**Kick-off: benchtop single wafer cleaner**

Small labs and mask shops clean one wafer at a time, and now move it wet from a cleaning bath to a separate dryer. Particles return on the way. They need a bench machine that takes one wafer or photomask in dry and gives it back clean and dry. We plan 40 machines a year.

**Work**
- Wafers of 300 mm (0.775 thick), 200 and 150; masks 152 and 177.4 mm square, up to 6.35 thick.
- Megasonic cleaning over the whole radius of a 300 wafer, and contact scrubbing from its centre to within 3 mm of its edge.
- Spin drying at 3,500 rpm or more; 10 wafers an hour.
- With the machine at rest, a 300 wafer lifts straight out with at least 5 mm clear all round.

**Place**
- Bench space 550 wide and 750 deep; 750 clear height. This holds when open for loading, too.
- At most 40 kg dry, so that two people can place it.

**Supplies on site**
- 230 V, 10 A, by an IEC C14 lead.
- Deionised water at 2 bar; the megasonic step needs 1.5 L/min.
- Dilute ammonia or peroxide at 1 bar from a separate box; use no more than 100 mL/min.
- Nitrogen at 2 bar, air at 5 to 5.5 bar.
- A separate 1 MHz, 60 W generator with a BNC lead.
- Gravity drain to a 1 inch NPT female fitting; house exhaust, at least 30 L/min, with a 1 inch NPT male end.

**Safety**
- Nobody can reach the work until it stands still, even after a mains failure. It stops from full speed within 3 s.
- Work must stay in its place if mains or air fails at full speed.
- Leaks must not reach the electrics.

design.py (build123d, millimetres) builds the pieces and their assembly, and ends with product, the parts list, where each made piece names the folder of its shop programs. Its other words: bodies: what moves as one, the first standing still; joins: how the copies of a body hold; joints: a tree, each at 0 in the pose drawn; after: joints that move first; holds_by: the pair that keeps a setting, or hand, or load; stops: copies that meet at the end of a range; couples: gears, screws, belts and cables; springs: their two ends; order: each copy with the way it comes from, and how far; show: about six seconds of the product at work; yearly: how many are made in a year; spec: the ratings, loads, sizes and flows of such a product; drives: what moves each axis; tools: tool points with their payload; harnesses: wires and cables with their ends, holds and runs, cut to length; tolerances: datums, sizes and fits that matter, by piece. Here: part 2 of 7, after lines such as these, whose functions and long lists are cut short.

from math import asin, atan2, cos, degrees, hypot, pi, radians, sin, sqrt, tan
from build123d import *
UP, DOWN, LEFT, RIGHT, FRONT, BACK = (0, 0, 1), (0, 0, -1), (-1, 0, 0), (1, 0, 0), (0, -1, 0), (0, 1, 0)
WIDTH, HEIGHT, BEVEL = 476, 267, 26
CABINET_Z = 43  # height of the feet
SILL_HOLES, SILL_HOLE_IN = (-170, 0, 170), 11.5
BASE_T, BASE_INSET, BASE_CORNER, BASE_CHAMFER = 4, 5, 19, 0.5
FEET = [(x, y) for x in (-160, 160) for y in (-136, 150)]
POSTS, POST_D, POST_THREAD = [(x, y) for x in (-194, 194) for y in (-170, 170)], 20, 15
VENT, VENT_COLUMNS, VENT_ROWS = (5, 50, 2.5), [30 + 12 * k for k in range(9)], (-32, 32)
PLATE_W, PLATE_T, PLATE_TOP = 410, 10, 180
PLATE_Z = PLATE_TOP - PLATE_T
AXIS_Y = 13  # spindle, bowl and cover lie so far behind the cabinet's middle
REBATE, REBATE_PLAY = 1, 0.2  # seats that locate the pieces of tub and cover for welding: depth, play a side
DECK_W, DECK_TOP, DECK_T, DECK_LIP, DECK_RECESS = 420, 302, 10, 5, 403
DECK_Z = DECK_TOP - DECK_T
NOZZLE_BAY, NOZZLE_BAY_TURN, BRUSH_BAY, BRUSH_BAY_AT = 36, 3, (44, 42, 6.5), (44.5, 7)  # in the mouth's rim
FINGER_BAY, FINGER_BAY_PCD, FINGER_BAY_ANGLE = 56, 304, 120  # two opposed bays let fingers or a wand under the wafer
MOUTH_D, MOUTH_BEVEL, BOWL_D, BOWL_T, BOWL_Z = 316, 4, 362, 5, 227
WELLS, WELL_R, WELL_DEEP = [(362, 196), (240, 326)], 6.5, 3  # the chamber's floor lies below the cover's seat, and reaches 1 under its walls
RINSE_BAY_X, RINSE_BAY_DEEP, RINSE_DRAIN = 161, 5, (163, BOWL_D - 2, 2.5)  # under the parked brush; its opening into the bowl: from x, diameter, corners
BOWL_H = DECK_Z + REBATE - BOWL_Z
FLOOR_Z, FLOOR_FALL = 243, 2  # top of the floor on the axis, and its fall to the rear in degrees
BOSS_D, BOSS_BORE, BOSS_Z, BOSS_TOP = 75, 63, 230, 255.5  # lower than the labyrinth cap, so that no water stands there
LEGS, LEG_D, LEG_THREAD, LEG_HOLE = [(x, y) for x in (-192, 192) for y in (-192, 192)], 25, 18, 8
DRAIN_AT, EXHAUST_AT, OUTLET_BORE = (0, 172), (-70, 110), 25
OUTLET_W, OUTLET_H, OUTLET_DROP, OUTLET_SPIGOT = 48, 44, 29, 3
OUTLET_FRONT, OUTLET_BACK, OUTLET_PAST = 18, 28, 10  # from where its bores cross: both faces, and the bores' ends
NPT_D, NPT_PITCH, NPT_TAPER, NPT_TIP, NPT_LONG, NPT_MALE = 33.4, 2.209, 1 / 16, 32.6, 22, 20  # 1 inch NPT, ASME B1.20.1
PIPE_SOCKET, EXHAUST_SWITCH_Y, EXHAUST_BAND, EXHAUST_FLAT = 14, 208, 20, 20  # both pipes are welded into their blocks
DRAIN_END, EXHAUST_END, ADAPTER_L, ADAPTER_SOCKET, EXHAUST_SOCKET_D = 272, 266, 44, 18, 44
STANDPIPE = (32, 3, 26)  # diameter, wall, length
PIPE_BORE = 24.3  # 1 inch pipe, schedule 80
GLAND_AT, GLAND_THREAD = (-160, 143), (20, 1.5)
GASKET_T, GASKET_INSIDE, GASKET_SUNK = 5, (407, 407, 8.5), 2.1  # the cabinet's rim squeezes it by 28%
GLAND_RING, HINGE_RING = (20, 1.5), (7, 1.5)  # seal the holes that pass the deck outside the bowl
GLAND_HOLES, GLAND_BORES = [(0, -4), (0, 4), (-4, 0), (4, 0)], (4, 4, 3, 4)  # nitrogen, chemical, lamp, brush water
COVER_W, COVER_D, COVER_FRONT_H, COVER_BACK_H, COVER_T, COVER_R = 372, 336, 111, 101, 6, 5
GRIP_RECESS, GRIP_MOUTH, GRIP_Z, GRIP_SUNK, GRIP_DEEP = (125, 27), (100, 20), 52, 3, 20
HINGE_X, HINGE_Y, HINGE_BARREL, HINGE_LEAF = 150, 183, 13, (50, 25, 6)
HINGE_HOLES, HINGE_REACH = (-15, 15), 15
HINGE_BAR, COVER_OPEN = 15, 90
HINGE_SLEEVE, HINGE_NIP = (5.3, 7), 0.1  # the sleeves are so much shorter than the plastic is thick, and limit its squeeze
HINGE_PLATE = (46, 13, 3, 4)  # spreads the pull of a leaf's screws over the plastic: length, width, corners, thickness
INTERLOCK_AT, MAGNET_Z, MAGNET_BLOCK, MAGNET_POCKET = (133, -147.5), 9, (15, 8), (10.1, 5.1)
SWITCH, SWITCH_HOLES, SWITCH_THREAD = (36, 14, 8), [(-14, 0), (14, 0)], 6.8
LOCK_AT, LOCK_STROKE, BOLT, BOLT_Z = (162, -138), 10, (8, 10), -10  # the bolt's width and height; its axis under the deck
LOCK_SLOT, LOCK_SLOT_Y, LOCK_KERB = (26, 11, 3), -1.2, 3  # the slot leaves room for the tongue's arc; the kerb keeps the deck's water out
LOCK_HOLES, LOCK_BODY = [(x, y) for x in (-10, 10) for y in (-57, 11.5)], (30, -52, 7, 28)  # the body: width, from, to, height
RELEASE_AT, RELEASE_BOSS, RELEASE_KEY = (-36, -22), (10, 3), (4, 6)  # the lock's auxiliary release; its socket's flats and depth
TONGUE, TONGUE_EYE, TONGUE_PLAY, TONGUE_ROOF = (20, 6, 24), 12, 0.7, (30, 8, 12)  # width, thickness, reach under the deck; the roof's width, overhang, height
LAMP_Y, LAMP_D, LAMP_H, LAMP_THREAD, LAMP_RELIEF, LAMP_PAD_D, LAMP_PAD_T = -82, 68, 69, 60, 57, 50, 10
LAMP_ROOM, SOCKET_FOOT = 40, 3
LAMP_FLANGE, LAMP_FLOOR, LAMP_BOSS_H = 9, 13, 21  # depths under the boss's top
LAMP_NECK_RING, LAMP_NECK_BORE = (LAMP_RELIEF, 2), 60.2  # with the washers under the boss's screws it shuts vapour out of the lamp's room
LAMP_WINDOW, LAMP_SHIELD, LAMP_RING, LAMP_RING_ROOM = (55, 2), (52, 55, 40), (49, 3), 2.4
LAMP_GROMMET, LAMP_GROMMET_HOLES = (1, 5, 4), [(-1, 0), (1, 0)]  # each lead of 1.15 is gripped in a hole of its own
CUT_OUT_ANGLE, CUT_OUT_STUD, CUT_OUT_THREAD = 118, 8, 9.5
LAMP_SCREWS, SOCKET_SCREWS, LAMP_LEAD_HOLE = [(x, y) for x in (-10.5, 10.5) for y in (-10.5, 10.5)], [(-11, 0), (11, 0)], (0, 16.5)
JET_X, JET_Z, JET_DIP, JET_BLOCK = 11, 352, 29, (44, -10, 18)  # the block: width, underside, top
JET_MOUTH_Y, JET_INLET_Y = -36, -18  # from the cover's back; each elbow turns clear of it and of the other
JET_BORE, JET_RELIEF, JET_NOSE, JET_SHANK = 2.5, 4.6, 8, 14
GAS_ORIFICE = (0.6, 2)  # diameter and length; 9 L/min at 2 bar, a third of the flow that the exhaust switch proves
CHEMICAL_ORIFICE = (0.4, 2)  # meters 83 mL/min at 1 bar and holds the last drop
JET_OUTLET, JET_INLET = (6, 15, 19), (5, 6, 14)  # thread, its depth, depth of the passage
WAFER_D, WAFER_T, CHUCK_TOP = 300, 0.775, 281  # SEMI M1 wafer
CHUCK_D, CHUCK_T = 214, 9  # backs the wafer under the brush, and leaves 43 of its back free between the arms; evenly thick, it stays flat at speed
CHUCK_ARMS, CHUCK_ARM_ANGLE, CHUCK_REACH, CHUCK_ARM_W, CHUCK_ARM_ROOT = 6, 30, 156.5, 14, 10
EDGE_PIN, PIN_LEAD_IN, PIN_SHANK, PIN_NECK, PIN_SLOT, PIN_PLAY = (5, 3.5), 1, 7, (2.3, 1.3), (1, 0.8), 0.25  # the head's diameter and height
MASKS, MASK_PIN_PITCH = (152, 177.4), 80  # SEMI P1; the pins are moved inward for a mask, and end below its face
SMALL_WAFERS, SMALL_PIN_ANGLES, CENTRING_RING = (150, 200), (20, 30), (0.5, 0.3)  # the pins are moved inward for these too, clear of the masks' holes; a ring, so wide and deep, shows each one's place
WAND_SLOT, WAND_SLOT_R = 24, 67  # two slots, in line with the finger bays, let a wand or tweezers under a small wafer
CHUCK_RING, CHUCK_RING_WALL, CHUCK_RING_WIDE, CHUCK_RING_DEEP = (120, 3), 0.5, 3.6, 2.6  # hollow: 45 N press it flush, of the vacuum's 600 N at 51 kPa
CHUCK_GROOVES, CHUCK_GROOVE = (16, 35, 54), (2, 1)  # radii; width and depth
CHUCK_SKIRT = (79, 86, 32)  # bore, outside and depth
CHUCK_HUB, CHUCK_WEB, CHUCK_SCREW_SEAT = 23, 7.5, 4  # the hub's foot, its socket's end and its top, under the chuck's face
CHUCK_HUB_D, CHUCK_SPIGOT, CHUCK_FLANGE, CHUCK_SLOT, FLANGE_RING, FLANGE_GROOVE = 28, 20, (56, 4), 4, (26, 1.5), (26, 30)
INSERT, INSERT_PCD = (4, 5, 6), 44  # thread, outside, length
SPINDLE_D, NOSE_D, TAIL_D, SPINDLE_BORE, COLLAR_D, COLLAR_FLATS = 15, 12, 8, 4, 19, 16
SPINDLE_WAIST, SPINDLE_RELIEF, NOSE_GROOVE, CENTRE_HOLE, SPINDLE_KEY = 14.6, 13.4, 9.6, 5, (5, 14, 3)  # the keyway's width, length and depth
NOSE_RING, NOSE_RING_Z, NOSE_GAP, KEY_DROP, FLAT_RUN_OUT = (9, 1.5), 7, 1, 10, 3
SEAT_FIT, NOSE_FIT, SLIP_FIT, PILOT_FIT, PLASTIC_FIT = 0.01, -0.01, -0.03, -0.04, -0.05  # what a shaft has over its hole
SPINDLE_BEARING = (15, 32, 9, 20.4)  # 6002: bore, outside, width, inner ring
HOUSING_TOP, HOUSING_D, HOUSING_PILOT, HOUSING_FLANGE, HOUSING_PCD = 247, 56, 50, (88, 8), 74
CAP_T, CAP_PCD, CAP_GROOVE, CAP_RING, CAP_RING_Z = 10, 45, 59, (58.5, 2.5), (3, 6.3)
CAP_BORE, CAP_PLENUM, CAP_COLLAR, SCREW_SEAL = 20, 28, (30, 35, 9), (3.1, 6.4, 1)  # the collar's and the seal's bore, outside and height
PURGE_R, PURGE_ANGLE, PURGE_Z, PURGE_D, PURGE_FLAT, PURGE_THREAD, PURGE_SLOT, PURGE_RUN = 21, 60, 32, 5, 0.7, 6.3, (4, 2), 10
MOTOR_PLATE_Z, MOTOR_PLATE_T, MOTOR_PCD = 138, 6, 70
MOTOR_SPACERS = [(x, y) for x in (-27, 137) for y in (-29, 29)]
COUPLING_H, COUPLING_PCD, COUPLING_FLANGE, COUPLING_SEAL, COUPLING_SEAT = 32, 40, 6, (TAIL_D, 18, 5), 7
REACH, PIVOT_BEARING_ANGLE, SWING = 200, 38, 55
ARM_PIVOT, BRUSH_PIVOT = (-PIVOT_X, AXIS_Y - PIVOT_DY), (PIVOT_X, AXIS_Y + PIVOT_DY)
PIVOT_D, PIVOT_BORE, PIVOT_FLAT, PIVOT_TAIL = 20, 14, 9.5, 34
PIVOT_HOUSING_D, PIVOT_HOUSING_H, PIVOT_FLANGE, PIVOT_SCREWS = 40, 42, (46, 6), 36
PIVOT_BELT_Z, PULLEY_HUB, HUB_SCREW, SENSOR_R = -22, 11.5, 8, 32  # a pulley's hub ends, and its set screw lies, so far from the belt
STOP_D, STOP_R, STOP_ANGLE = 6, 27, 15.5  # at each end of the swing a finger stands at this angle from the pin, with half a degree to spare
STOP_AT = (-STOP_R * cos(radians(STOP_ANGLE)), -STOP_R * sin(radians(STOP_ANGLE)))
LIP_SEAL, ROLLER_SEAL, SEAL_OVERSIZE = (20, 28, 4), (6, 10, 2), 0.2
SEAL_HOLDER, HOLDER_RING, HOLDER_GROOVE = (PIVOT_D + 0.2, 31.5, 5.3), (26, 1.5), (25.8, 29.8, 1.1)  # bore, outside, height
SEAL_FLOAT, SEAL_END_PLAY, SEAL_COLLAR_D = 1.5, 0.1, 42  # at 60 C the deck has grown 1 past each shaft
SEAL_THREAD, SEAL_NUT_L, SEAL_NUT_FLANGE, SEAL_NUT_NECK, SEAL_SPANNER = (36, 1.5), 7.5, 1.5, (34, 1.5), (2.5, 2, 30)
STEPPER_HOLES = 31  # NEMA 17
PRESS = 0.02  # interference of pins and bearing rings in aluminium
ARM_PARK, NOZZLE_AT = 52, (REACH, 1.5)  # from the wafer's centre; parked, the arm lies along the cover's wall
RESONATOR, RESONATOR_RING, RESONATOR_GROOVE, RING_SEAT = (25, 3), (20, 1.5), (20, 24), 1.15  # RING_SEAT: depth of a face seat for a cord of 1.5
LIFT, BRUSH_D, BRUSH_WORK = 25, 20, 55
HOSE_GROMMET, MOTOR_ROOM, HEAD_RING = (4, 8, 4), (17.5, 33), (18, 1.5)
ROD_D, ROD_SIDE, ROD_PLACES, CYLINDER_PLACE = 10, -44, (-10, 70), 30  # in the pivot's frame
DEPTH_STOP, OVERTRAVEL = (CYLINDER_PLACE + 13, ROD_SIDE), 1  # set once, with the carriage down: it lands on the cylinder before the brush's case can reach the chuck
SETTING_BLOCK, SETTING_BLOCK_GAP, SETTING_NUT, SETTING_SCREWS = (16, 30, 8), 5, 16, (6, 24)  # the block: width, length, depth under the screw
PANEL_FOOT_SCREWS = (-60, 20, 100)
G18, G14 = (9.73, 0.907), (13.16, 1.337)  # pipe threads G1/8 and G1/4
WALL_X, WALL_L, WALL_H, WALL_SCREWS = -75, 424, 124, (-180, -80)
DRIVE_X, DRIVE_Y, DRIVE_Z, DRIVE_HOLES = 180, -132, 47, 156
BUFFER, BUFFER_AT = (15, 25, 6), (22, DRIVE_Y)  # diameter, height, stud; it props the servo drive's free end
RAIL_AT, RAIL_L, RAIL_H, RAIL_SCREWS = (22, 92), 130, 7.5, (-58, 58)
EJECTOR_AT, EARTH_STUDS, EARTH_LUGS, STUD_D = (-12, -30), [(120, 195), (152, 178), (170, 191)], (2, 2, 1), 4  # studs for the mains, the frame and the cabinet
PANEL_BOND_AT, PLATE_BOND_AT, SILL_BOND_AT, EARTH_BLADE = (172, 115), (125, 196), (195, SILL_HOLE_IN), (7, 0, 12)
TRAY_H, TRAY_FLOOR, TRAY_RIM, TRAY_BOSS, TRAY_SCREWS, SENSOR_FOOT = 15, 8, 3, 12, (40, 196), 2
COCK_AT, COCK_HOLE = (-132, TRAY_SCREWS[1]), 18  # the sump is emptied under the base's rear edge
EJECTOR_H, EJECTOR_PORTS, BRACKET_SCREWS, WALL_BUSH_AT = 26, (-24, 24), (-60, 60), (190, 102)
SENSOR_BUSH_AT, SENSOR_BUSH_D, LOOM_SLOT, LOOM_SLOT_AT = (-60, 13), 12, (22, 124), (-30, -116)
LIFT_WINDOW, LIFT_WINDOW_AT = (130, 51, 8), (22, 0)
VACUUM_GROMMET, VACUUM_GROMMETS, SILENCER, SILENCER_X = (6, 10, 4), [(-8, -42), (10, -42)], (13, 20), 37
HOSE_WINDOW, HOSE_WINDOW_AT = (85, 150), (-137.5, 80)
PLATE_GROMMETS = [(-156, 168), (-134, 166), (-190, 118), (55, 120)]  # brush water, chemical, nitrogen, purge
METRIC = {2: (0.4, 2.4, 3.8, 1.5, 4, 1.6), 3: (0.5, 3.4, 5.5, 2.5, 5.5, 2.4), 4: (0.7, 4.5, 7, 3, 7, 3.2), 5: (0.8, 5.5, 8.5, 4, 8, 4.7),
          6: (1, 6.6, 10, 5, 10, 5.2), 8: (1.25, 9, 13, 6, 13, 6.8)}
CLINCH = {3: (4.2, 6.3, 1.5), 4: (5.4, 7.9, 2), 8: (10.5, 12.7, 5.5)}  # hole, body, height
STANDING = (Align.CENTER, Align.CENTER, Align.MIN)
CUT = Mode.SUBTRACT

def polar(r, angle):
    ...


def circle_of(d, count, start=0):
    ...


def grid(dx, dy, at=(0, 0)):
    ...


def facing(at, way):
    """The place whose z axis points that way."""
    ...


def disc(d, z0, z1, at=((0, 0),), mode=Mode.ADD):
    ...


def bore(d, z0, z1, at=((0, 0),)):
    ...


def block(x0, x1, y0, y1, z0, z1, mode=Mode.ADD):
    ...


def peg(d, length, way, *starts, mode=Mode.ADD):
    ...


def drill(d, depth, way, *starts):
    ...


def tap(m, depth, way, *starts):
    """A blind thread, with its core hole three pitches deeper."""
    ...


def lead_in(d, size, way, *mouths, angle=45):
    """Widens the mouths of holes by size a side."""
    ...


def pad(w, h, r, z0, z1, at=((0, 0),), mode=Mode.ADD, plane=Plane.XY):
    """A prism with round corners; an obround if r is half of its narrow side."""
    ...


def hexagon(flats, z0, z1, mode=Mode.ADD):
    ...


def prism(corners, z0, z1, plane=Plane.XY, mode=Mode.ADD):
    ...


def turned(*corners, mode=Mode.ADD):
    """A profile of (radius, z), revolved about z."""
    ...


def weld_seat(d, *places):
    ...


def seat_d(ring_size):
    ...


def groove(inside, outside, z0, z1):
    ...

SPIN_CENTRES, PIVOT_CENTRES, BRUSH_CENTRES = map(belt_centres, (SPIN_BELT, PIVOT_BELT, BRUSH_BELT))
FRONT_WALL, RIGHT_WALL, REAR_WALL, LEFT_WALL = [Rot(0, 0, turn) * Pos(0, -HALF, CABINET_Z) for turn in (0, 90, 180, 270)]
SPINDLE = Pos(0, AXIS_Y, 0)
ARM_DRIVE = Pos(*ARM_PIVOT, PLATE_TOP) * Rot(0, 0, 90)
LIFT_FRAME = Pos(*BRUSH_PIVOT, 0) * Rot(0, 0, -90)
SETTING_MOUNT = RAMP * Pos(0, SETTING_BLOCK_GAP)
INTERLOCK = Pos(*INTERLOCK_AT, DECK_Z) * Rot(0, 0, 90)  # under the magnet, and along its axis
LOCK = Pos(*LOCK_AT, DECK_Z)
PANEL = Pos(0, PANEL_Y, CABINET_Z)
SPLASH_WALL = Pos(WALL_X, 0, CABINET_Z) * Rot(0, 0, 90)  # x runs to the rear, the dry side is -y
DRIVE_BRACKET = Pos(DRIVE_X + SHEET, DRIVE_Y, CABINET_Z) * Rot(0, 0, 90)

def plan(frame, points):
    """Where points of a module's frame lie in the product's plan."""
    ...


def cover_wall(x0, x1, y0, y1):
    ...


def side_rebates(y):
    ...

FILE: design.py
def make_cover_top():
    with BuildPart() as top:
        Box(COVER_W, COVER_D, COVER_T, align=STANDING)
        fillet(top.edges().filter_by(lambda edge: edge.center().Z > 0), COVER_R)
        split(bisect_by=Plane.XY.offset(REBATE))
        Box(*[size - 2 * (COVER_T + REBATE_PLAY) for size in (COVER_W, COVER_D)], REBATE, align=STANDING)
        weld_seat(LAMP_PAD_D, (0, LAMP_Y - AXIS_Y))
    return top.part


ROOF_Z = DECK_T + DECK_LIP + 0.5  # underside of the tongue's roof, in the lock's frame
TONGUE_SEAT, TONGUE_SEAT_AT = (TONGUE_ROOF[0] + 8, TONGUE_ROOF[2] + 2 * REBATE_PLAY), (LOCK_AT[0] + 2, ROOF_Z - DECK_T + TONGUE_ROOF[2] / 2)


def make_cover_front():
    face = COVER_D / 2
    with BuildPart() as front:
        cover_wall(-COVER_W / 2, COVER_W / 2, -face, COVER_T - face)
        fillet(front.edges().filter_by(Axis.Z).group_by(Axis.Y)[0], COVER_R)
        side_rebates(COVER_T - face)
        drill(MAGNET_BLOCK[0] + 2 * REBATE_PLAY, REBATE, FRONT, (INTERLOCK_AT[0], COVER_T - face, MAGNET_Z))
        pad(*TONGUE_SEAT, 2, face - COVER_T, face - COVER_T + REBATE, [TONGUE_SEAT_AT], CUT, Plane.XZ)
        pad(*GRIP_RECESS, GRIP_RECESS[1] / 2, face - GRIP_SUNK, face, [(0, GRIP_Z)], CUT, Plane.XZ)
        pad(*GRIP_MOUTH, 1.6, face - COVER_T, face, [(0, GRIP_Z)], CUT, Plane.XZ)
    return front.part


def make_cover_back():
    face, inside, (wide, low, high) = COVER_D / 2, COVER_D / 2 - COVER_T, JET_BLOCK
    with BuildPart() as back:
        cover_wall(-COVER_W / 2, COVER_W / 2, inside, face)
        fillet(back.edges().filter_by(Axis.Z).group_by(Axis.Y)[-1], COVER_R)
        side_rebates(inside)
        block(-COVER_W / 2, COVER_W / 2, inside, inside + REBATE, HINGE_BARREL - REBATE_PLAY, HINGE_BARREL + HINGE_BAR, CUT)
        pad(wide + 4, high - low + 2 * REBATE_PLAY, 2, -inside - REBATE, -inside, [(JET_X, JET_Z - DECK_TOP + (low + high) / 2)], CUT, Plane.XZ)
        pad(HINGE_LEAF[0] + 4, 2 * HINGE_BARREL + 1, 2, -face, -inside, [(-HINGE_X, 0), (HINGE_X, 0)], CUT, Plane.XZ)
    return back.part


def make_cover_side():
    half = COVER_D / 2 - COVER_T + REBATE
    with BuildPart() as side:
        cover_wall(-COVER_T / 2, COVER_T / 2, -half, half)
    return side.part


def make_cover_grip():
    """A closed pocket; its neck fills the window of the cover's front."""
    w, h = GRIP_MOUTH
    with BuildPart() as grip:
        pad(w + 8, h + 8, 4, -GRIP_DEEP, 0)
        pad(w - 0.2, h - 0.2, 1.6, 0, COVER_T - GRIP_SUNK)
        pad(w - 4, h - 4, 3.5, 3 - GRIP_DEEP, COVER_T, mode=CUT)
    return grip.part


def hinge_holes(y):
    return [(side * HINGE_X + x, y) for side in (-1, 1) for x in HINGE_HOLES]


def make_hinge_bar():
    half, wall_y = COVER_W / 2 - COVER_T - 0.5, AXIS_Y + COVER_D / 2 - COVER_T
    with BuildPart() as bar:
        block(-half, half, -HINGE_BAR, REBATE, 0, HINGE_BAR)
        bore(HINGE_SLEEVE[1], 0, HINGE_BAR, hinge_holes(HINGE_Y - HINGE_REACH - wall_y))
    return bar.part


def make_hinge_plate():
    with BuildPart() as plate:
        pad(*HINGE_PLATE[:3], 0, HINGE_PLATE[3])
        bore(METRIC[5][1], 0, HINGE_PLATE[3], [(x, 0) for x in HINGE_HOLES])
    return plate.part


def hinge_leaf(side, x0, x1):
    """A leaf of the shut hinge, under (-1) or over (1) the pin, which lies along x."""
    long, wide, thick = HINGE_LEAF
    r = HINGE_BARREL / 2
    low, high = sorted((side * r, side * (r - thick)))
    block(-long / 2, long / 2, -wide, -r - 0.3, low, high)
    block(x0, x1, -r - 1, 0, low, high)
    peg(HINGE_BARREL, x1 - x0, RIGHT, (x0, 0, 0))
    bore(5, low, high, [(x, -HINGE_REACH) for x in HINGE_HOLES])


def make_hinge_fixed_leaf():
    with BuildPart() as leaf:
        hinge_leaf(-1, -25, 6)
        peg(6, 18, RIGHT, (6, 0, 0))
        peg(9, 2, RIGHT, (23, 0, 0))
    return leaf.part


def make_hinge_moving_leaf():
    with BuildPart() as leaf:
        hinge_leaf(1, 6.2, 25)
        drill(6.04, 19, RIGHT, (6, 0, 0))
        drill(9.2, 3, RIGHT, (22.9, 0, 0))
    return leaf.part


def make_magnet_block():
    """Welded to the cover's front, it shuts the magnet in, dry."""
    with BuildPart() as holder:
        peg(*MAGNET_BLOCK, UP, (0, 0, 0))
        drill(*MAGNET_POCKET, UP, (0, 0, 0))
    return holder.part


def make_lock_tongue():
    """Welded to the cover's front, it dips through the deck into the lock; its roof keeps spray from the slot."""
    (wide, thick, reach), (roof_w, overhang, roof_h) = TONGUE, TONGUE_ROOF
    seat = AXIS_Y - COVER_D / 2 + COVER_T - REBATE - LOCK_AT[1]
    with BuildPart() as tongue:
        block(-roof_w / 2, roof_w / 2, seat, overhang, ROOF_Z, ROOF_Z + roof_h)
        pad(wide, thick, 1, -reach, ROOF_Z)
        pad(TONGUE_EYE, TONGUE_EYE, 2, -thick, thick, [(0, BOLT_Z - BOLT[1] / 2 - TONGUE_PLAY + TONGUE_EYE / 2)], CUT, Plane.XZ)
    return tongue.part


BOLT_TIP, PLUNGER = TONGUE[1] / 2, (14, -36, -20)  # the plunger: diameter, from, to


def make_cover_lock_body():
    """A quarter turn of a key in its auxiliary release draws the bolt without power; cam, coil and spring aren't drawn."""
    (wide, start, finish, high), (d, near, far) = LOCK_BODY, PLUNGER
    with BuildPart() as body:
        pad(wide, finish - start + 19, 3, -SWITCH[2], 0, [(0, (start + finish) / 2)])
        block(-wide / 2, wide / 2, start, finish, -high, 0)
        pad(*LOCK_SLOT, 2 - high, 0, [(0, LOCK_SLOT_Y)], CUT)
        drill(d + 0.2, far - near + LOCK_STROKE, FRONT, (0, far, BOLT_Z))
        with Locations((0, far / 2, BOLT_Z)):
            Box(BOLT[0] + 0.2, -far, BOLT[1] + 0.2, mode=CUT)
        bore(METRIC[3][1], -SWITCH[2], 0, LOCK_HOLES)
        peg(*RELEASE_BOSS, RIGHT, (wide / 2, *RELEASE_AT))
        with BuildSketch(Plane.YZ.offset(wide / 2 + RELEASE_BOSS[1])), Locations(RELEASE_AT):
            RegularPolygon(RELEASE_KEY[0] / 2, 6, major_radius=False)
        extrude(amount=-RELEASE_KEY[1], mode=CUT)
    return body.part


def make_cover_lock_bolt():
    """Its spring shoots it and its coil draws it; the closing tongue pushes its bevel aside."""
    (wide, high), (d, near, far) = BOLT, PLUNGER
    low, top = BOLT_Z - high / 2, BOLT_Z + high / 2
    with BuildPart() as bolt:
        prism([(far, low), (BOLT_TIP, low), (BOLT_TIP, low + 1), (BOLT_TIP + 1 - high, top), (far, top)], -wide / 2, wide / 2, Plane.YZ)
        peg(d, far - near, FRONT, (0, far, BOLT_Z))
    return bolt.part


def make_lamp_pad():
    with BuildPart() as seat:
        disc(LAMP_PAD_D, 0, LAMP_PAD_T)
        bore(3, 0, LAMP_PAD_T, LAMP_SCREWS)
    return seat.part


LAMP_LEADS = (LAMP_GROMMET[1], LAMP_D / 2 - LAMP_LEAD_HOLE[1], FRONT, (0, LAMP_D / 2, -LAMP_FLANGE / 2))  # the leads' way out
CUT_OUT_SEAT = Rot(0, 0, CUT_OUT_ANGLE + 90) * Pos(0, -LAMP_D / 2, -LAMP_FLANGE / 2) * Rot(90, 0, 0)
LAMP_THREAD_FROM, WINDOW_Z = -LAMP_FLANGE - 3, -LAMP_BOSS_H - LAMP_SHIELD[2] - LAMP_WINDOW[1]


def make_lamp_boss():
    """Keeps the lamp's heat from the cover."""
    seat = Plane(CUT_OUT_SEAT)
    with BuildPart() as boss:
        disc(LAMP_D, -LAMP_FLANGE, 0)
        disc(LAMP_RELIEF, LAMP_THREAD_FROM, -LAMP_FLANGE)
        disc(LAMP_THREAD, -LAMP_BOSS_H, LAMP_THREAD_FROM)
        chamfer(boss.edges().group_by(Axis.Z)[0], 1)
        bore(LAMP_ROOM, -LAMP_BOSS_H, -LAMP_FLOOR)
        tap(3, LAMP_FLANGE - 1, UP, *[(x, y, -LAMP_FLOOR) for x, y in SOCKET_SCREWS])
        bore(METRIC[3][1], -LAMP_FLOOR, 0, LAMP_SCREWS)
        drill(*LAMP_LEADS)
        bore(LAMP_LEADS[0], -LAMP_FLOOR, 1 - LAMP_FLANGE / 2, [LAMP_LEAD_HOLE])
        lead_in(0, LAMP_LEADS[0] / 2, UP, (*LAMP_LEAD_HOLE, 1 - LAMP_FLANGE / 2), angle=59)
        tap(4, CUT_OUT_THREAD, -seat.z_dir, seat.origin)
    return boss.part


def make_lamp_housing():
    """Screwed home on the boss's flange, it squeezes the window's O-ring by a fifth."""
    ledge, run_out = WINDOW_Z - LAMP_RING_ROOM, -LAMP_BOSS_H - 1
    with BuildPart() as housing:
        disc(LAMP_D, -LAMP_H, -LAMP_FLANGE)
        chamfer(housing.edges().group_by(Axis.Z)[0], 2)
        bore(LAMP_THREAD, run_out, -LAMP_FLANGE)
        bore(LAMP_NECK_BORE, LAMP_THREAD_FROM, -LAMP_FLANGE)
        lead_in(LAMP_NECK_BORE, 0.4, DOWN, (0, 0, -LAMP_FLANGE), angle=30)
        bore(LAMP_THREAD - 2.2, run_out - 4, run_out)
        bore(LAMP_WINDOW[0] + 0.4, ledge, run_out)
        bore(LAMP_RING[0] - 3, -LAMP_H, ledge)
    return housing.part


def make_lamp_shield():
    """Backs the window, so that the lamp bears nothing, and throws stray light back from the housing."""
    return ring(*LAMP_SHIELD)


def make_lamp_cut_out():
    with BuildPart() as switch:
        disc(4, -CUT_OUT_STUD, 0)
        hexagon(10, 0, 4)
        disc(9.5, 4, 8)
    return switch.part


LAMP_PIN_D, LAMP_PINS = 1.5, [(0, -2.65), (0, 2.65)]  # GU5.3; the holder's contact springs grip the pins


def make_lamp_socket():
    with BuildPart() as socket:
        pad(28, 9, 4.5, -SOCKET_FOOT, 0)
        disc(15, -9, 0)
        bore(3.2, -SOCKET_FOOT, 0, SOCKET_SCREWS)
        bore(LAMP_PIN_D, -9, -2, LAMP_PINS)
    return socket.part


def make_lamp():
    with BuildPart() as lamp:
        with BuildSketch(Plane.XZ):
            with BuildLine():
                Polyline((8, -21), (0, -21), (0, -47), (25, -47), (25, -45), (23.5, -45))
                RadiusArc((23.5, -45), (8, -21), -36)
            make_face()
        revolve(axis=Axis.Z)
        block(-5, 5, -8, 8, -22, -9)
        disc(LAMP_PIN_D, -9, -3, LAMP_PINS)
    return lamp.part


JET_MOUTHS = [Pos(side * JET_X, JET_MOUTH_Y, 0) * Rot(90 + JET_DIP, 0, 0) for side in (-1, 1)]


def make_jet_block():
    """The chemical's jet strikes the wafer's middle, and the nitrogen's cone covers it."""
    wide, low, high = JET_BLOCK
    lean = -low * tan(radians(JET_DIP))
    with BuildPart() as holder:
        prism([(REBATE, low), (REBATE, high), (JET_MOUTH_Y - lean, high), (JET_MOUTH_Y - lean, -low), (JET_MOUTH_Y + lean, low)], -wide / 2, wide / 2, Plane.YZ)
        for mouth in JET_MOUTHS:
            inward = -Plane(mouth).z_dir
            for (m, threaded, deep), way, start in ((JET_OUTLET, inward, mouth.position), (JET_INLET, DOWN, (mouth.position.X, JET_INLET_Y, high))):
                tap(m, threaded, way, start)
                drill(JET_BORE, deep, way, start)
    return holder.part


def jet_tip(orifice, land):
    r, neck, step = JET_OUTLET[0] / 2, JET_RELIEF / 2, (JET_BORE - orifice) / 2
    funnel = JET_NOSE - land - step / tan(radians(59))  # the drill's point leads into the orifice
    with BuildPart() as tip:
        turned((0, -JET_SHANK), (r - 0.6, -JET_SHANK), (r, 0.6 - JET_SHANK), (r, -2), (neck, -2), (neck, 0), (6, 0), (6, 4.5), (2.5, JET_NOSE), (0, JET_NOSE))
        bore(JET_BORE, -JET_SHANK, funnel)
        lead_in(orifice, step, UP, (0, 0, funnel), angle=59)
        bore(orifice, 0, JET_NOSE)
    return tip.part


def make_jet_tip():
    return jet_tip(*GAS_ORIFICE)


def make_chemical_tip():
    return jet_tip(*CHEMICAL_ORIFICE)


# Tub
SWITCH_SCREWS, LOCK_SLOT_AT = plan(INTERLOCK, SWITCH_HOLES) + plan(LOCK, LOCK_HOLES), plan(LOCK, [(0, LOCK_SLOT_Y)])
PIVOTS, SEAL_ROOM = [ARM_PIVOT, BRUSH_PIVOT], SEAL_HOLDER[1] + 2 * SEAL_FLOAT
SEAL_Z = DECK_T + DECK_LIP - SEAL_NUT_L - SEAL_END_PLAY - SEAL_HOLDER[2]
HINGE_SCREWS = hinge_holes(HINGE_Y - HINGE_REACH)
DECK_RINGS, RING_ROOM = [(GLAND_RING, [GLAND_AT]), (HINGE_RING, HINGE_SCREWS)], 0.8  # a ring round a shank bulges outward


def make_deck():
    top, (wide, long), (drain_x, drain_d, drain_r) = DECK_T + DECK_LIP, WELLS[0], RINSE_DRAIN
    nozzle_bay = plan(Pos(*ARM_PIVOT) * Rot(0, 0, PIVOT_BEARING_ANGLE + ARM_PARK - NOZZLE_BAY_TURN), [(REACH, 0)])
    with BuildPart() as deck:
        pad(DECK_W, DECK_W, 4, 0, top - GASKET_SUNK)
        pad(*GASKET_INSIDE, 0, top)
        pad(DECK_RECESS, DECK_RECESS, 6.5, DECK_T, top, mode=CUT)
        for well in WELLS:
            pad(*well, WELL_R, DECK_T - WELL_DEEP, top, [(0, AXIS_Y)], CUT)
        pad(wide / 2 - RINSE_BAY_X, long, WELL_R, DECK_T - RINSE_BAY_DEEP, top, [((wide / 2 + RINSE_BAY_X) / 2, AXIS_Y)], CUT)
        with BuildSketch(Plane(SPINDLE)) as drain:  # the brush's flush runs down the bowl's wall, clear of the chuck
            Circle(drain_d / 2)
            split(bisect_by=Plane.YZ.offset(drain_x))
            fillet(drain.vertices().group_by(Axis.X)[0], drain_r)
        extrude(amount=top, mode=CUT)
        disc(SEAL_COLLAR_D, DECK_T, top, PIVOTS)
        pad(LOCK_SLOT[0] + 2 * LOCK_KERB, LOCK_SLOT[1] + 2 * LOCK_KERB, LOCK_SLOT[2] + LOCK_KERB, DECK_T, top, LOCK_SLOT_AT)
        pad(*LOCK_SLOT, 0, top, LOCK_SLOT_AT, CUT)
        bore(MOUTH_D, 0, top, [(0, AXIS_Y)])
        with Locations((0, AXIS_Y)):
            Cone(MOUTH_D / 2 + MOUTH_BEVEL, MOUTH_D / 2, MOUTH_BEVEL, align=STANDING, mode=CUT)  # turns spray downward
        bore(NOZZLE_BAY, 0, top, nozzle_bay)
        bore(FINGER_BAY, 0, top, plan(SPINDLE, circle_of(FINGER_BAY_PCD, 2, FINGER_BAY_ANGLE)))
        pad(*BRUSH_BAY, 0, top, [BRUSH_BAY_AT], CUT, Plane(LIFT_FRAME * Rot(0, 0, -BRUSH_WORK)))  # the brush's belt case dips in here
        bore(PIVOT_D + 2 * SEAL_FLOAT, 0, top, PIVOTS)
        bore(SEAL_ROOM, SEAL_Z, top, PIVOTS)
        bore(SEAL_THREAD[0], top - SEAL_NUT_L - 2, top, PIVOTS)
        bore(GLAND_THREAD[0], 0, top, [GLAND_AT])
        bore(HINGE_SLEEVE[1], 0, top, HINGE_SCREWS)
        for ring_size, places in DECK_RINGS:
            bore(seat_d(ring_size) + RING_ROOM, DECK_T - RING_SEAT, DECK_T, places)
        tap(3, SWITCH_THREAD, UP, *[(x, y, 0) for x, y in SWITCH_SCREWS])
        weld_seat(BOWL_D + 2 * BOWL_T, (0, AXIS_Y))
        weld_seat(LEG_D, *LEGS)
    return deck.part


def make_seal_holder():
    """Rides on the shaft with its lip seal, and slides under the nut as the deck grows."""
    inside, outside, high = SEAL_HOLDER
    with BuildPart() as holder:
        disc(outside, 0, high)
        bore(inside, 0, high)
        bore(LIP_SEAL[1], 0, LIP_SEAL[2])
    return holder.part


def make_seal_nut():
    """Its flange seats on the deck's collar, and leaves the holder free."""
    with BuildPart() as gland:
        disc(SEAL_THREAD[0], -SEAL_NUT_L, -SEAL_NUT_NECK[1])
        chamfer(gland.edges().group_by(Axis.Z)[0], 0.6)
        disc(SEAL_NUT_NECK[0], -SEAL_NUT_NECK[1], 0)
        disc(SEAL_COLLAR_D, 0, SEAL_NUT_FLANGE)
        bore(PIVOT_D + 2 * SEAL_FLOAT, -SEAL_NUT_L, SEAL_NUT_FLANGE)
        groove(*HOLDER_GROOVE[:2], -SEAL_NUT_L, HOLDER_GROOVE[2] - SEAL_NUT_L)
        drill(*SEAL_SPANNER[:2], DOWN, *[(x, y, SEAL_NUT_FLANGE) for x, y in circle_of(SEAL_SPANNER[2], 2, 90)])
    return gland.part


def make_deck_gasket():
    with BuildPart() as gasket:
        pad(DECK_W - 1, DECK_W - 1, 3, 0, GASKET_T)
        pad(*GASKET_INSIDE, 0, GASKET_T, mode=CUT)
    return gasket.part


def make_bowl_wall():
    with BuildPart() as shell:
        disc(BOWL_D + 2 * BOWL_T, 0, BOWL_H)
        bore(BOWL_D, 0, BOWL_H)
    return shell.part


def make_bowl_floor():
    fall = radians(FLOOR_FALL)
    with BuildPart() as floor:
        disc(BOWL_D - 0.2, -BOWL_T, 0)
        bore(BOSS_D + 2 * REBATE_PLAY, -BOWL_T, 0)
        bore(STANDPIPE[0] + 2 * REBATE_PLAY, -BOWL_T, 0, [(x, (y - AXIS_Y) / cos(fall) + BOWL_T * tan(fall)) for x, y in (DRAIN_AT, EXHAUST_AT)])
    return floor.part


def make_bowl_boss():
    with BuildPart() as boss:
        disc(BOSS_D, 0, BOSS_TOP - BOSS_Z)
        bore(BOSS_BORE, 0, BOSS_TOP - BOSS_Z)
        Cone(BOSS_BORE / 2 + 1.5, BOSS_BORE / 2, 4, align=STANDING, mode=CUT)  # lead-in for the O-ring
        chamfer(boss.edges().group_by(Axis.Z)[-1].sort_by(SortBy.RADIUS)[-1], 1)
    return boss.part


def make_standpipe():
    d, thick, high = STANDPIPE
    with BuildPart() as pipe:
        disc(d, -1, high)
        bore(d - 2 * thick, -1, high)
        split(bisect_by=Plane(Rot(-FLOOR_FALL, 0, 0)), keep=Keep.TOP)
    return pipe.part


def make_outlet_block():
    """Turns drain or exhaust to the rear; the origin is where its bores cross, and the pipe ends clear of the upright one."""
    half, under_floor = OUTLET_W / 2, Plane(Pos(0, 0, OUTLET_DROP) * Rot(-FLOOR_FALL, 0, 0))
    with BuildPart() as outlet:
        block(-half, half, -OUTLET_FRONT, OUTLET_FRONT, -OUTLET_H / 2, OUTLET_DROP + 1)
        block(-half, half, OUTLET_FRONT, OUTLET_BACK, -OUTLET_H / 2, OUTLET_H / 2)  # passes under the bowl's wall
        split(bisect_by=under_floor, keep=Keep.BOTTOM)
        peg(STANDPIPE[0], OUTLET_SPIGOT, under_floor.z_dir, under_floor.origin)
        bore(OUTLET_BORE, -OUTLET_PAST, OUTLET_DROP + BOWL_T)
        drill(OUTLET_BORE, OUTLET_BACK + OUTLET_PAST, FRONT, (0, OUTLET_BACK, 0))
        drill(NPT_D + REBATE_PLAY, PIPE_SOCKET, FRONT, (0, OUTLET_BACK, 0))
    return outlet.part


def make_tub_leg():
    with BuildPart() as leg:
        disc(LEG_D, 0, DECK_Z + REBATE - PLATE_TOP)
        chamfer(leg.edges().group_by(Axis.Z)[0], 1)
        tap(6, LEG_THREAD, UP, (0, 0, 0))
    return leg.part


def pipe_start(at):
    return at[1] + OUTLET_BACK - PIPE_SOCKET


DRAIN_L, EXHAUST_L = DRAIN_END - pipe_start(DRAIN_AT), EXHAUST_END - ADAPTER_L + ADAPTER_SOCKET - pipe_start(EXHAUST_AT)
EXHAUST_PORT = EXHAUST_SWITCH_Y - pipe_start(EXHAUST_AT)


def make_drain_pipe():
    r, tip, inside = NPT_D / 2, NPT_TIP / 2, PIPE_BORE / 2
    with BuildPart() as pipe:
        turned((inside, 0), (r, 0), (r, DRAIN_L - (NPT_D - NPT_TIP) / NPT_TAPER), (tip, DRAIN_L), (inside, DRAIN_L))  # 1 inch NPT male
        chamfer([pipe.edges().group_by(Axis.Z)[k].sort_by(SortBy.RADIUS)[-1] for k in (0, -1)], 1.5)
    return pipe.part


def make_exhaust_adapter():
    """The origin is in its mouth."""
    with BuildPart() as adapter:
        disc(EXHAUST_SOCKET_D, -ADAPTER_L, 0)
        chamfer(adapter.edges().filter_by(GeomType.CIRCLE), 1.5)
        bore(OUTLET_BORE, -ADAPTER_L, 0)
        bore(NPT_D + REBATE_PLAY, -ADAPTER_L, ADAPTER_SOCKET - ADAPTER_L)
        bore(NPT_D, -NPT_LONG, 0)  # 1 inch NPT female, drawn without its taper
    return adapter.part


def make_exhaust_pipe():
    """The band carries the flow switch, on the side that lies uppermost."""
    with BuildPart() as pipe:
        disc(NPT_D, 0, EXHAUST_L)
        chamfer(pipe.edges().group_by(Axis.Z)[0] + pipe.edges().group_by(Axis.Z)[-1], 1.5)
        disc(EXHAUST_SOCKET_D, EXHAUST_PORT - EXHAUST_BAND / 2, EXHAUST_PORT + EXHAUST_BAND / 2)
        block(-NPT_D, NPT_D, -NPT_D, -EXHAUST_FLAT, EXHAUST_PORT - EXHAUST_BAND / 2, EXHAUST_PORT + EXHAUST_BAND / 2, CUT)
        bore(OUTLET_BORE, 0, EXHAUST_L)
        drill(G18[0], EXHAUST_FLAT, FRONT, (0, 0, EXHAUST_PORT))
    return pipe.part


def make_exhaust_switch():
    with BuildPart() as switch:
        disc(4, -11, 0)  # probe
        disc(G18[0], -6, 0)
        hexagon(17, 0, 6)
        disc(18, 6, 40)
    return switch.part


def make_deck_gland():
    with BuildPart() as gland:
        disc(GLAND_THREAD[0], -9, 0)
        disc(26, 0, 1)  # covers the O-ring
        hexagon(22, 0, 5)
        disc(21, 5, 18)
        fillet(gland.edges().group_by(Axis.Z)[-1], 3)
        bore(15, -9, 8)
        for d, at in zip(GLAND_BORES, GLAND_HOLES):
            bore(d, 8, 18, [at])
    return gland.part


# Frame
SILL_SCREWS = [point for frame in (FRONT_WALL, RIGHT_WALL, LEFT_WALL) for point in plan(frame, [(x, SILL_HOLE_IN) for x in SILL_HOLES])]
FOOT_HOLE_IN = 10  # of the screws in the flanges that stand on the base
PANEL_FEET = plan(PANEL, [(x, -FOOT_HOLE_IN) for x in PANEL_FOOT_SCREWS])

WALL_FEET, TRAY_FEET = [plan(SPLASH_WALL, [(x, FOOT_HOLE_IN) for x in screws]) for screws in (WALL_SCREWS, TRAY_SCREWS)]
BRACKET_FEET = plan(DRIVE_BRACKET, [(x, FOOT_HOLE_IN) for x in BRACKET_SCREWS])
RAIL_FEET = [(RAIL_AT[0] + x, RAIL_AT[1]) for x in RAIL_SCREWS]
EJECTOR_FEET = [(EJECTOR_AT[0] + x, EJECTOR_AT[1] + 13) for x in (-12, 12)]
BASE_THREADS = WALL_FEET + TRAY_FEET + BRACKET_FEET + RAIL_FEET + EJECTOR_FEET + [BUFFER_AT]
RODS = [(x, ROD_SIDE) for x in ROD_PLACES]
SETTING_FEET = plan(SETTING_MOUNT, [(0, y) for y in SETTING_SCREWS])
BASE_VENTS = [(x, DRIVE_Y + y) for x in VENT_COLUMNS for y in VENT_ROWS]
SILENCER_AT = (EJECTOR_AT[0] + SILENCER_X, EJECTOR_AT[1])


def base_blank():
    with BuildPart() as plate:
        Box(WIDTH - 2 * BASE_INSET, WIDTH - 2 * BASE_INSET, BASE_T, align=(Align.CENTER, Align.CENTER, Align.MAX))
        chamfer(plate.edges().filter_by(Axis.Z), BASE_CORNER)
        bore(CLINCH[8][0], -BASE_T, 0, FEET)
        bore(METRIC[6][1], -BASE_T, 0, POSTS)
        bore(METRIC[4][1] + 0.5, -BASE_T, 0, SILL_SCREWS + PANEL_FEET)
        bore(4, -BASE_T, 0, BASE_THREADS)
        bore(STUD_D, -BASE_T, 0, EARTH_STUDS)
        bore(COCK_HOLE, -BASE_T, 0, [COCK_AT])
        bore(SILENCER[0] + 2, -BASE_T, 0, [SILENCER_AT])  # the ejector blows out under the machine
        pad(*VENT, -BASE_T, 0, BASE_VENTS, CUT)  # cooling air enters under the servo drive
    return plate.part


def make_base_plate():
    """Fingers reach under it, so both edges of its rim are chamfered, and the lower ones of its vents and of the ejector's outlet."""
    blank = base_blank()
    with BuildPart() as plate:
        add(blank)
        underside, top = plate.faces().filter_by(Plane.XY).sort_by(Axis.Z)
        openings = [underside.inner_wires().sort_by_distance((*at, -BASE_T))[0] for at in (*BASE_VENTS, SILENCER_AT)]
        chamfer([edge for wire in (top.outer_wire(), underside.outer_wire(), *openings) for edge in wire.edges()], BASE_CHAMFER)
    return plate.part


def make_frame_post():
    length = PLATE_Z - CABINET_Z
    with BuildPart() as post:
        disc(POST_D, 0, length)
        chamfer(post.edges().filter_by(GeomType.CIRCLE), 0.5)
        tap(6, POST_THREAD, UP, (0, 0, 0))
        tap(6, POST_THREAD, DOWN, (0, 0, length))
    return post.part


def pivot_seats(frame):
    """The holes for a pivot's housing, stepper, stop pin and sensor, in a plate whose top is z = 0."""
    flat = Plane(Pos(0, 0, -frame.position.Z) * frame)
    bore(PIVOT_HOUSING_D, -PLATE_T, 0, plan(frame, [(0, 0)]))
    bore(4, -PLATE_T, 0, plan(frame, grid(PIVOT_SCREWS, PIVOT_SCREWS)))
    bore(STOP_D - PRESS, -PLATE_T, 0, plan(frame, [STOP_AT]))
    bore(8, -PLATE_T, 0, plan(frame, [(-SENSOR_R, 0)]))
    pad(26, 23, 11.5, -PLATE_T, 0, [(PIVOT_CENTRES, 0)], CUT, flat)  # slots tension the belt
    pad(6.5, 3.5, 1.75, -PLATE_T, 0, grid(STEPPER_HOLES, STEPPER_HOLES, (PIVOT_CENTRES, 0)), CUT, flat)


def make_drive_plate():
    with BuildPart() as plate:
        pad(PLATE_W, PLATE_W, 10, -PLATE_T, 0)
        bore(METRIC[6][1], -PLATE_T, 0, POSTS)
        bore(LEG_HOLE, -PLATE_T, 0, LEGS)  # room for the tub to grow
        bore(HOUSING_PILOT, -PLATE_T, 0, [(0, AXIS_Y)])
        bore(5, -PLATE_T, 0, plan(SPINDLE, HOUSING_SCREWS + MOTOR_SPACERS))
        pivot_seats(ARM_DRIVE)
        pad(*LIFT_WINDOW, -PLATE_T, 0, [LIFT_WINDOW_AT], CUT, Plane(LIFT_FRAME))  # the brush's drive rises through here
        bore(METRIC[5][1], -PLATE_T, 0, plan(LIFT_FRAME, RODS) + SETTING_FEET)
        pad(DEPTH_STOP[0] - CYLINDER_PLACE + 16, 16, 8, -PLATE_T, 0, [((CYLINDER_PLACE + DEPTH_STOP[0]) / 2, ROD_SIDE)], CUT, Plane(LIFT_FRAME))  # piston rod screw and depth stop
        pad(*HOSE_WINDOW, 15, -PLATE_T, 0, [HOSE_WINDOW_AT], CUT)
        bore(HOSE_GROMMET[1], -PLATE_T, 0, PLATE_GROMMETS)
        bore(4, -PLATE_T, 0, [PLATE_BOND_AT])
        bore(VACUUM_GROMMET[1], -PLATE_T, 0, VACUUM_GROMMETS)
        pad(*LOOM_SLOT, LOOM_SLOT[0] / 2, -PLATE_T, 0, [LOOM_SLOT_AT], CUT)  # the controller's upper looms
    return plate.part


def make_levelling_foot():
    with BuildPart() as foot:
        turned((0, 0), (20, 0), (20, 6.5), (9, 16), (4, 16), (4, 63), (3, 64), (0, 64))
        hexagon(10, 19, 24)
    return foot.part


# Spindle
COLLAR_H = CHUCK_TOP - CHUCK_HUB + CHUCK_SLOT - HOUSING_TOP
NOSE_TOP = CHUCK_TOP - CHUCK_WEB - HOUSING_TOP - NOSE_GAP  # the chuck's hub seats on the collar alone
NOSE_THREAD, CAP_THREAD = 11, 7
PULLEY_TOP = PLATE_Z - HOUSING_TOP  # the spindle's origin is its collar's underside
NUT_TOP, THREAD_END, SPINDLE_END = PULLEY_TOP - 20, PULLEY_TOP - 27, PULLEY_TOP - 50
UPPER_SEAT, LOWER_SEAT = (SPINDLE_D + SEAT_FIT, -10, -1.3), (SPINDLE_D + SEAT_FIT, PULLEY_TOP + 0.5, PULLEY_TOP + 10)  # diameter, from, to
PULLEY_SEAT, TAIL, NOSE = (SPINDLE_D + SLIP_FIT, NUT_TOP + 2, LOWER_SEAT[1]), (TAIL_D, SPINDLE_END, THREAD_END), (NOSE_D + NOSE_FIT, COLLAR_H, NOSE_TOP)
HOUSING_SCREWS, CAP_SCREWS = circle_of(HOUSING_PCD, 4), circle_of(CAP_PCD, 3)
MOTOR_SCREWS, COUPLING_SCREWS = circle_of(MOTOR_PCD, 4, 45), circle_of(COUPLING_PCD, 3)
PURGE_PORT = facing((*polar(HOUSING_D / 2 - PURGE_FLAT, PURGE_ANGLE), PURGE_Z), (*polar(1, PURGE_ANGLE), 0))


def make_spindle():
    r, waist, flat, (key_w, key_l, key_deep) = SPINDLE_D / 2, SPINDLE_WAIST / 2, (COLLAR_FLATS + PLASTIC_FIT) / 2, SPINDLE_KEY
    with BuildPart() as spindle:
        for step in (TAIL, (SPINDLE_D, THREAD_END, NUT_TOP), (SPINDLE_RELIEF, NUT_TOP, PULLEY_SEAT[1]), PULLEY_SEAT, (*LOWER_SEAT[:2], 0), (COLLAR_D, 0, COLLAR_H), NOSE):
            disc(*step)
        rims = spindle.edges().filter_by(GeomType.CIRCLE).group_by(Axis.Z)
        chamfer([rims[0][0], rims[1].sort_by(SortBy.RADIUS)[-1], rims[-1][0]], 0.8)
        turned((r + 0.1, LOWER_SEAT[2]), (r + 0.1, UPPER_SEAT[1]), (waist, UPPER_SEAT[1] - 1.2), (waist, LOWER_SEAT[2] + 1.2), mode=CUT)  # leads the bearings on
        groove(SPINDLE_WAIST, COLLAR_D, UPPER_SEAT[2], 0)  # the grinding wheel runs out
        groove(NOSE_GROOVE, COLLAR_D, COLLAR_H + NOSE_RING_Z - 1, COLLAR_H + NOSE_RING_Z + 1)
        pad(2 * FLAT_RUN_OUT, 2 * (CHUCK_SLOT + FLAT_RUN_OUT), FLAT_RUN_OUT, -COLLAR_D, COLLAR_D,
            [(side * (flat + FLAT_RUN_OUT), COLLAR_H) for side in (-1, 1)], CUT, Plane.YZ)  # flats drive the chuck's hub
        pad(key_w, key_l, key_w / 2, r - key_deep, r + 1, [(0, PULLEY_TOP - KEY_DROP)], CUT, Plane.YZ)  # keyway, DIN 6885
        bore(SPINDLE_BORE, SPINDLE_END, NOSE_TOP)
        lead_in(SPINDLE_BORE, (CENTRE_HOLE - SPINDLE_BORE) / 2, UP, (0, 0, SPINDLE_END), angle=30)
        tap(5, NOSE_THREAD, DOWN, (0, 0, NOSE_TOP))
    return spindle.part


def make_spindle_housing():
    top, (_, seat, wide, _) = HOUSING_TOP - PLATE_TOP, SPINDLE_BEARING
    port = Plane(PURGE_PORT)
    with BuildPart() as housing:
        disc(HOUSING_PILOT + PILOT_FIT, -PLATE_T, 0)
        disc(HOUSING_FLANGE[0], 0, HOUSING_FLANGE[1])
        disc(HOUSING_D, 0, top)
        chamfer(housing.edges().filter_by(GeomType.CIRCLE).group_by(SortBy.RADIUS)[-1], 0.5)
        bore(seat - 5, -PLATE_T, top)
        bore(seat, top - wide, top)
        bore(seat, -PLATE_T, wide + 2 - PLATE_T)  # the lower bearing floats on its wave washer
        chamfer(housing.edges().group_by(Axis.Z)[0] + housing.edges().group_by(Axis.Z)[-1], 0.5)
        bore(METRIC[5][1], 0, HOUSING_FLANGE[1], HOUSING_SCREWS)
        tap(3, CAP_THREAD, DOWN, *[(x, y, top) for x, y in CAP_SCREWS])
        bore(PURGE_D, PURGE_Z - 2.5, top, [polar(PURGE_R, PURGE_ANGLE)])
        drill(12, PURGE_FLAT, port.z_dir, port.origin)
        tap(5, PURGE_THREAD, -port.z_dir, port.origin)
    return housing.part


def sleeve(inside, outside, length):
    with BuildPart() as part:
        disc(outside, 0, length)
        chamfer(part.edges().filter_by(GeomType.CIRCLE), 0.3)
        Hole(inside / 2)
    return part.part


def make_bearing_spacer():
    return sleeve(SPINDLE_D + 0.2, COLLAR_D + 1, HOUSING_TOP - PLATE_Z - 2 * SPINDLE_BEARING[2])


def make_labyrinth_cap():
    """Clamps the upper bearing; its collar stands up inside the chuck's skirt."""
    (inside, outside, high), (wide, deep) = CAP_COLLAR, PURGE_SLOT
    with BuildPart() as cap:
        disc(BOSS_BORE - 0.4, 0, CAP_T)
        chamfer(cap.edges().group_by(Axis.Z)[-1], 1.5)
        disc(outside, CAP_T, CAP_T + high)
        bore(inside, CAP_T, CAP_T + high)
        bore(CAP_BORE, 0, CAP_T)
        bore(CAP_PLENUM, 0, deep)
        groove(CAP_GROOVE, BOSS_BORE, *CAP_RING_Z)
        pad(PURGE_RUN + wide, wide, wide / 2, 0, deep, [(PURGE_R - PURGE_RUN / 2, 0)], CUT, Plane(Rot(0, 0, PURGE_ANGLE)))  # leads the purge to the shaft
        bore(METRIC[3][1], 0, CAP_T, CAP_SCREWS)
    return cap.part


def mask_pins(side):
    across = side + EDGE_PIN[0] + 2 * PIN_PLAY
    return plan(Rot(0, 0, CHUCK_ARM_ANGLE), circle_of(across, 2) + grid(MASK_PIN_PITCH, across))


WAFER_PINS = circle_of(WAFER_D + EDGE_PIN[0] + 2 * PIN_PLAY, CHUCK_ARMS, CHUCK_ARM_ANGLE)
SMALL_PINS = [at for d, angle in zip(SMALL_WAFERS, SMALL_PIN_ANGLES) for at in circle_of(d + EDGE_PIN[0] + 2 * PIN_PLAY, CHUCK_ARMS, angle)]
PIN_HOLES, INSERTS = WAFER_PINS + SMALL_PINS + [at for side in MASKS for at in mask_pins(side)], circle_of(INSERT_PCD, 4, 45)
INSERT_HOLE, FLANGE_Z = INSERT[2] + 1, -CHUCK_T - CHUCK_FLANGE[1]


def chuck_outline():
    """A disc with an arm for each edge pin, and two slots for the wand."""
    with BuildSketch(mode=Mode.PRIVATE) as outline:
        Circle(CHUCK_D / 2)
        for k in range(CHUCK_ARMS // 2):
            SlotOverall(2 * CHUCK_REACH, CHUCK_ARM_W, CHUCK_ARM_ANGLE + 360 * k / CHUCK_ARMS)
        fillet(outline.vertices().filter_by(lambda corner: hypot(corner.X, corner.Y) < CHUCK_D / 2 + 1 and abs(corner.Y) > 1), CHUCK_ARM_ROOT)
        with PolarLocations(CHUCK_D / 2, 2, FINGER_BAY_ANGLE):
            SlotOverall(CHUCK_D - 2 * WAND_SLOT_R, WAND_SLOT, mode=CUT)
    return outline.sketch


def chuck_blank():
    inside, outside, skirt = CHUCK_SKIRT
    with BuildPart() as blank:
        disc(2 * CHUCK_REACH + 1, -CHUCK_T, 0)
        disc(outside, -skirt, -CHUCK_T)  # the skirt overhangs the bowl's boss
        bore(inside, -skirt, -CHUCK_T)
        bore(CHUCK_SPIGOT, -CHUCK_T, 0)
    return blank.part


def make_chuck():
    blank, (wide, deep) = chuck_blank(), CHUCK_GROOVE
    with BuildPart() as chuck:
        add(blank)
        extrude(chuck_outline(), CHUCK_SKIRT[2], dir=DOWN, mode=Mode.INTERSECT)
        groove(CHUCK_RING[0], CHUCK_RING[0] + 2 * CHUCK_RING_WIDE, -CHUCK_RING_DEEP, 0)
        for radius in CHUCK_GROOVES:
            groove(2 * radius - wide, 2 * radius + wide, -deep, 0)
        pad(2 * CHUCK_GROOVES[-1] + 1, wide, wide / 2, -deep, 0, mode=CUT)
        pad(wide, 2 * CHUCK_GROOVES[-1] + 1, wide / 2, -deep, 0, mode=CUT)
        for d in SMALL_WAFERS:
            groove(d, d + 2 * CENTRING_RING[0], -CENTRING_RING[1], 0)
        bore(3, -CHUCK_T, 0, PIN_HOLES)
        bore(INSERT[1], -CHUCK_T, INSERT_HOLE - CHUCK_T, INSERTS)
    return chuck.part


def make_chuck_hub():
    """Centred by the spindle's nose, squared by its collar and driven by its flats; every screw pulls steel on steel."""
    with BuildPart() as hub:
        disc(CHUCK_HUB_D, -CHUCK_HUB, FLANGE_Z)
        disc(CHUCK_FLANGE[0], FLANGE_Z, -CHUCK_T)
        disc(CHUCK_SPIGOT + NOSE_FIT, -CHUCK_T, -CHUCK_SCREW_SEAT)
        chamfer(hub.edges().group_by(Axis.Z)[0] + hub.edges().group_by(Axis.Z)[-1], 0.5)
        bore(METRIC[5][1], -CHUCK_HUB, 0)
        bore(NOSE_D, -CHUCK_HUB, -CHUCK_WEB)
        block(-CHUCK_HUB_D, CHUCK_HUB_D, -COLLAR_FLATS / 2, COLLAR_FLATS / 2, -CHUCK_HUB, CHUCK_SLOT - CHUCK_HUB, CUT)
        lead_in(NOSE_D, 0.6, UP, (0, 0, CHUCK_SLOT - CHUCK_HUB), angle=30)
        groove(*FLANGE_GROOVE, -CHUCK_T - RING_SEAT, -CHUCK_T)
        bore(METRIC[INSERT[0]][1], FLANGE_Z, -CHUCK_T, INSERTS)
    return hub.part


def make_edge_pin():
    """Its cone leads the work to the middle, and its flank keeps it there if the vacuum fails."""
    (d, high), (neck, neck_l), (wide, deep) = EDGE_PIN, PIN_NECK, PIN_SLOT
    with BuildPart() as pin:
        disc(3, -PIN_SHANK, -neck_l)
        chamfer(pin.edges().group_by(Axis.Z)[0], 0.4)
        disc(neck, -neck_l, 0)
        disc(d, 0, high)
        chamfer(pin.edges().group_by(Axis.Z)[-1], PIN_LEAD_IN)
        block(-d, d, -wide / 2, wide / 2, high - deep, high, CUT)
    return pin.part


def make_wafer():
    r = WAFER_D / 2
    with BuildPart() as wafer:
        disc(WAFER_D, 0, WAFER_T)
        prism([(0, 1 - r), (-2, -1 - r), (2, -1 - r)], 0, WAFER_T, mode=CUT)
    return wafer.part
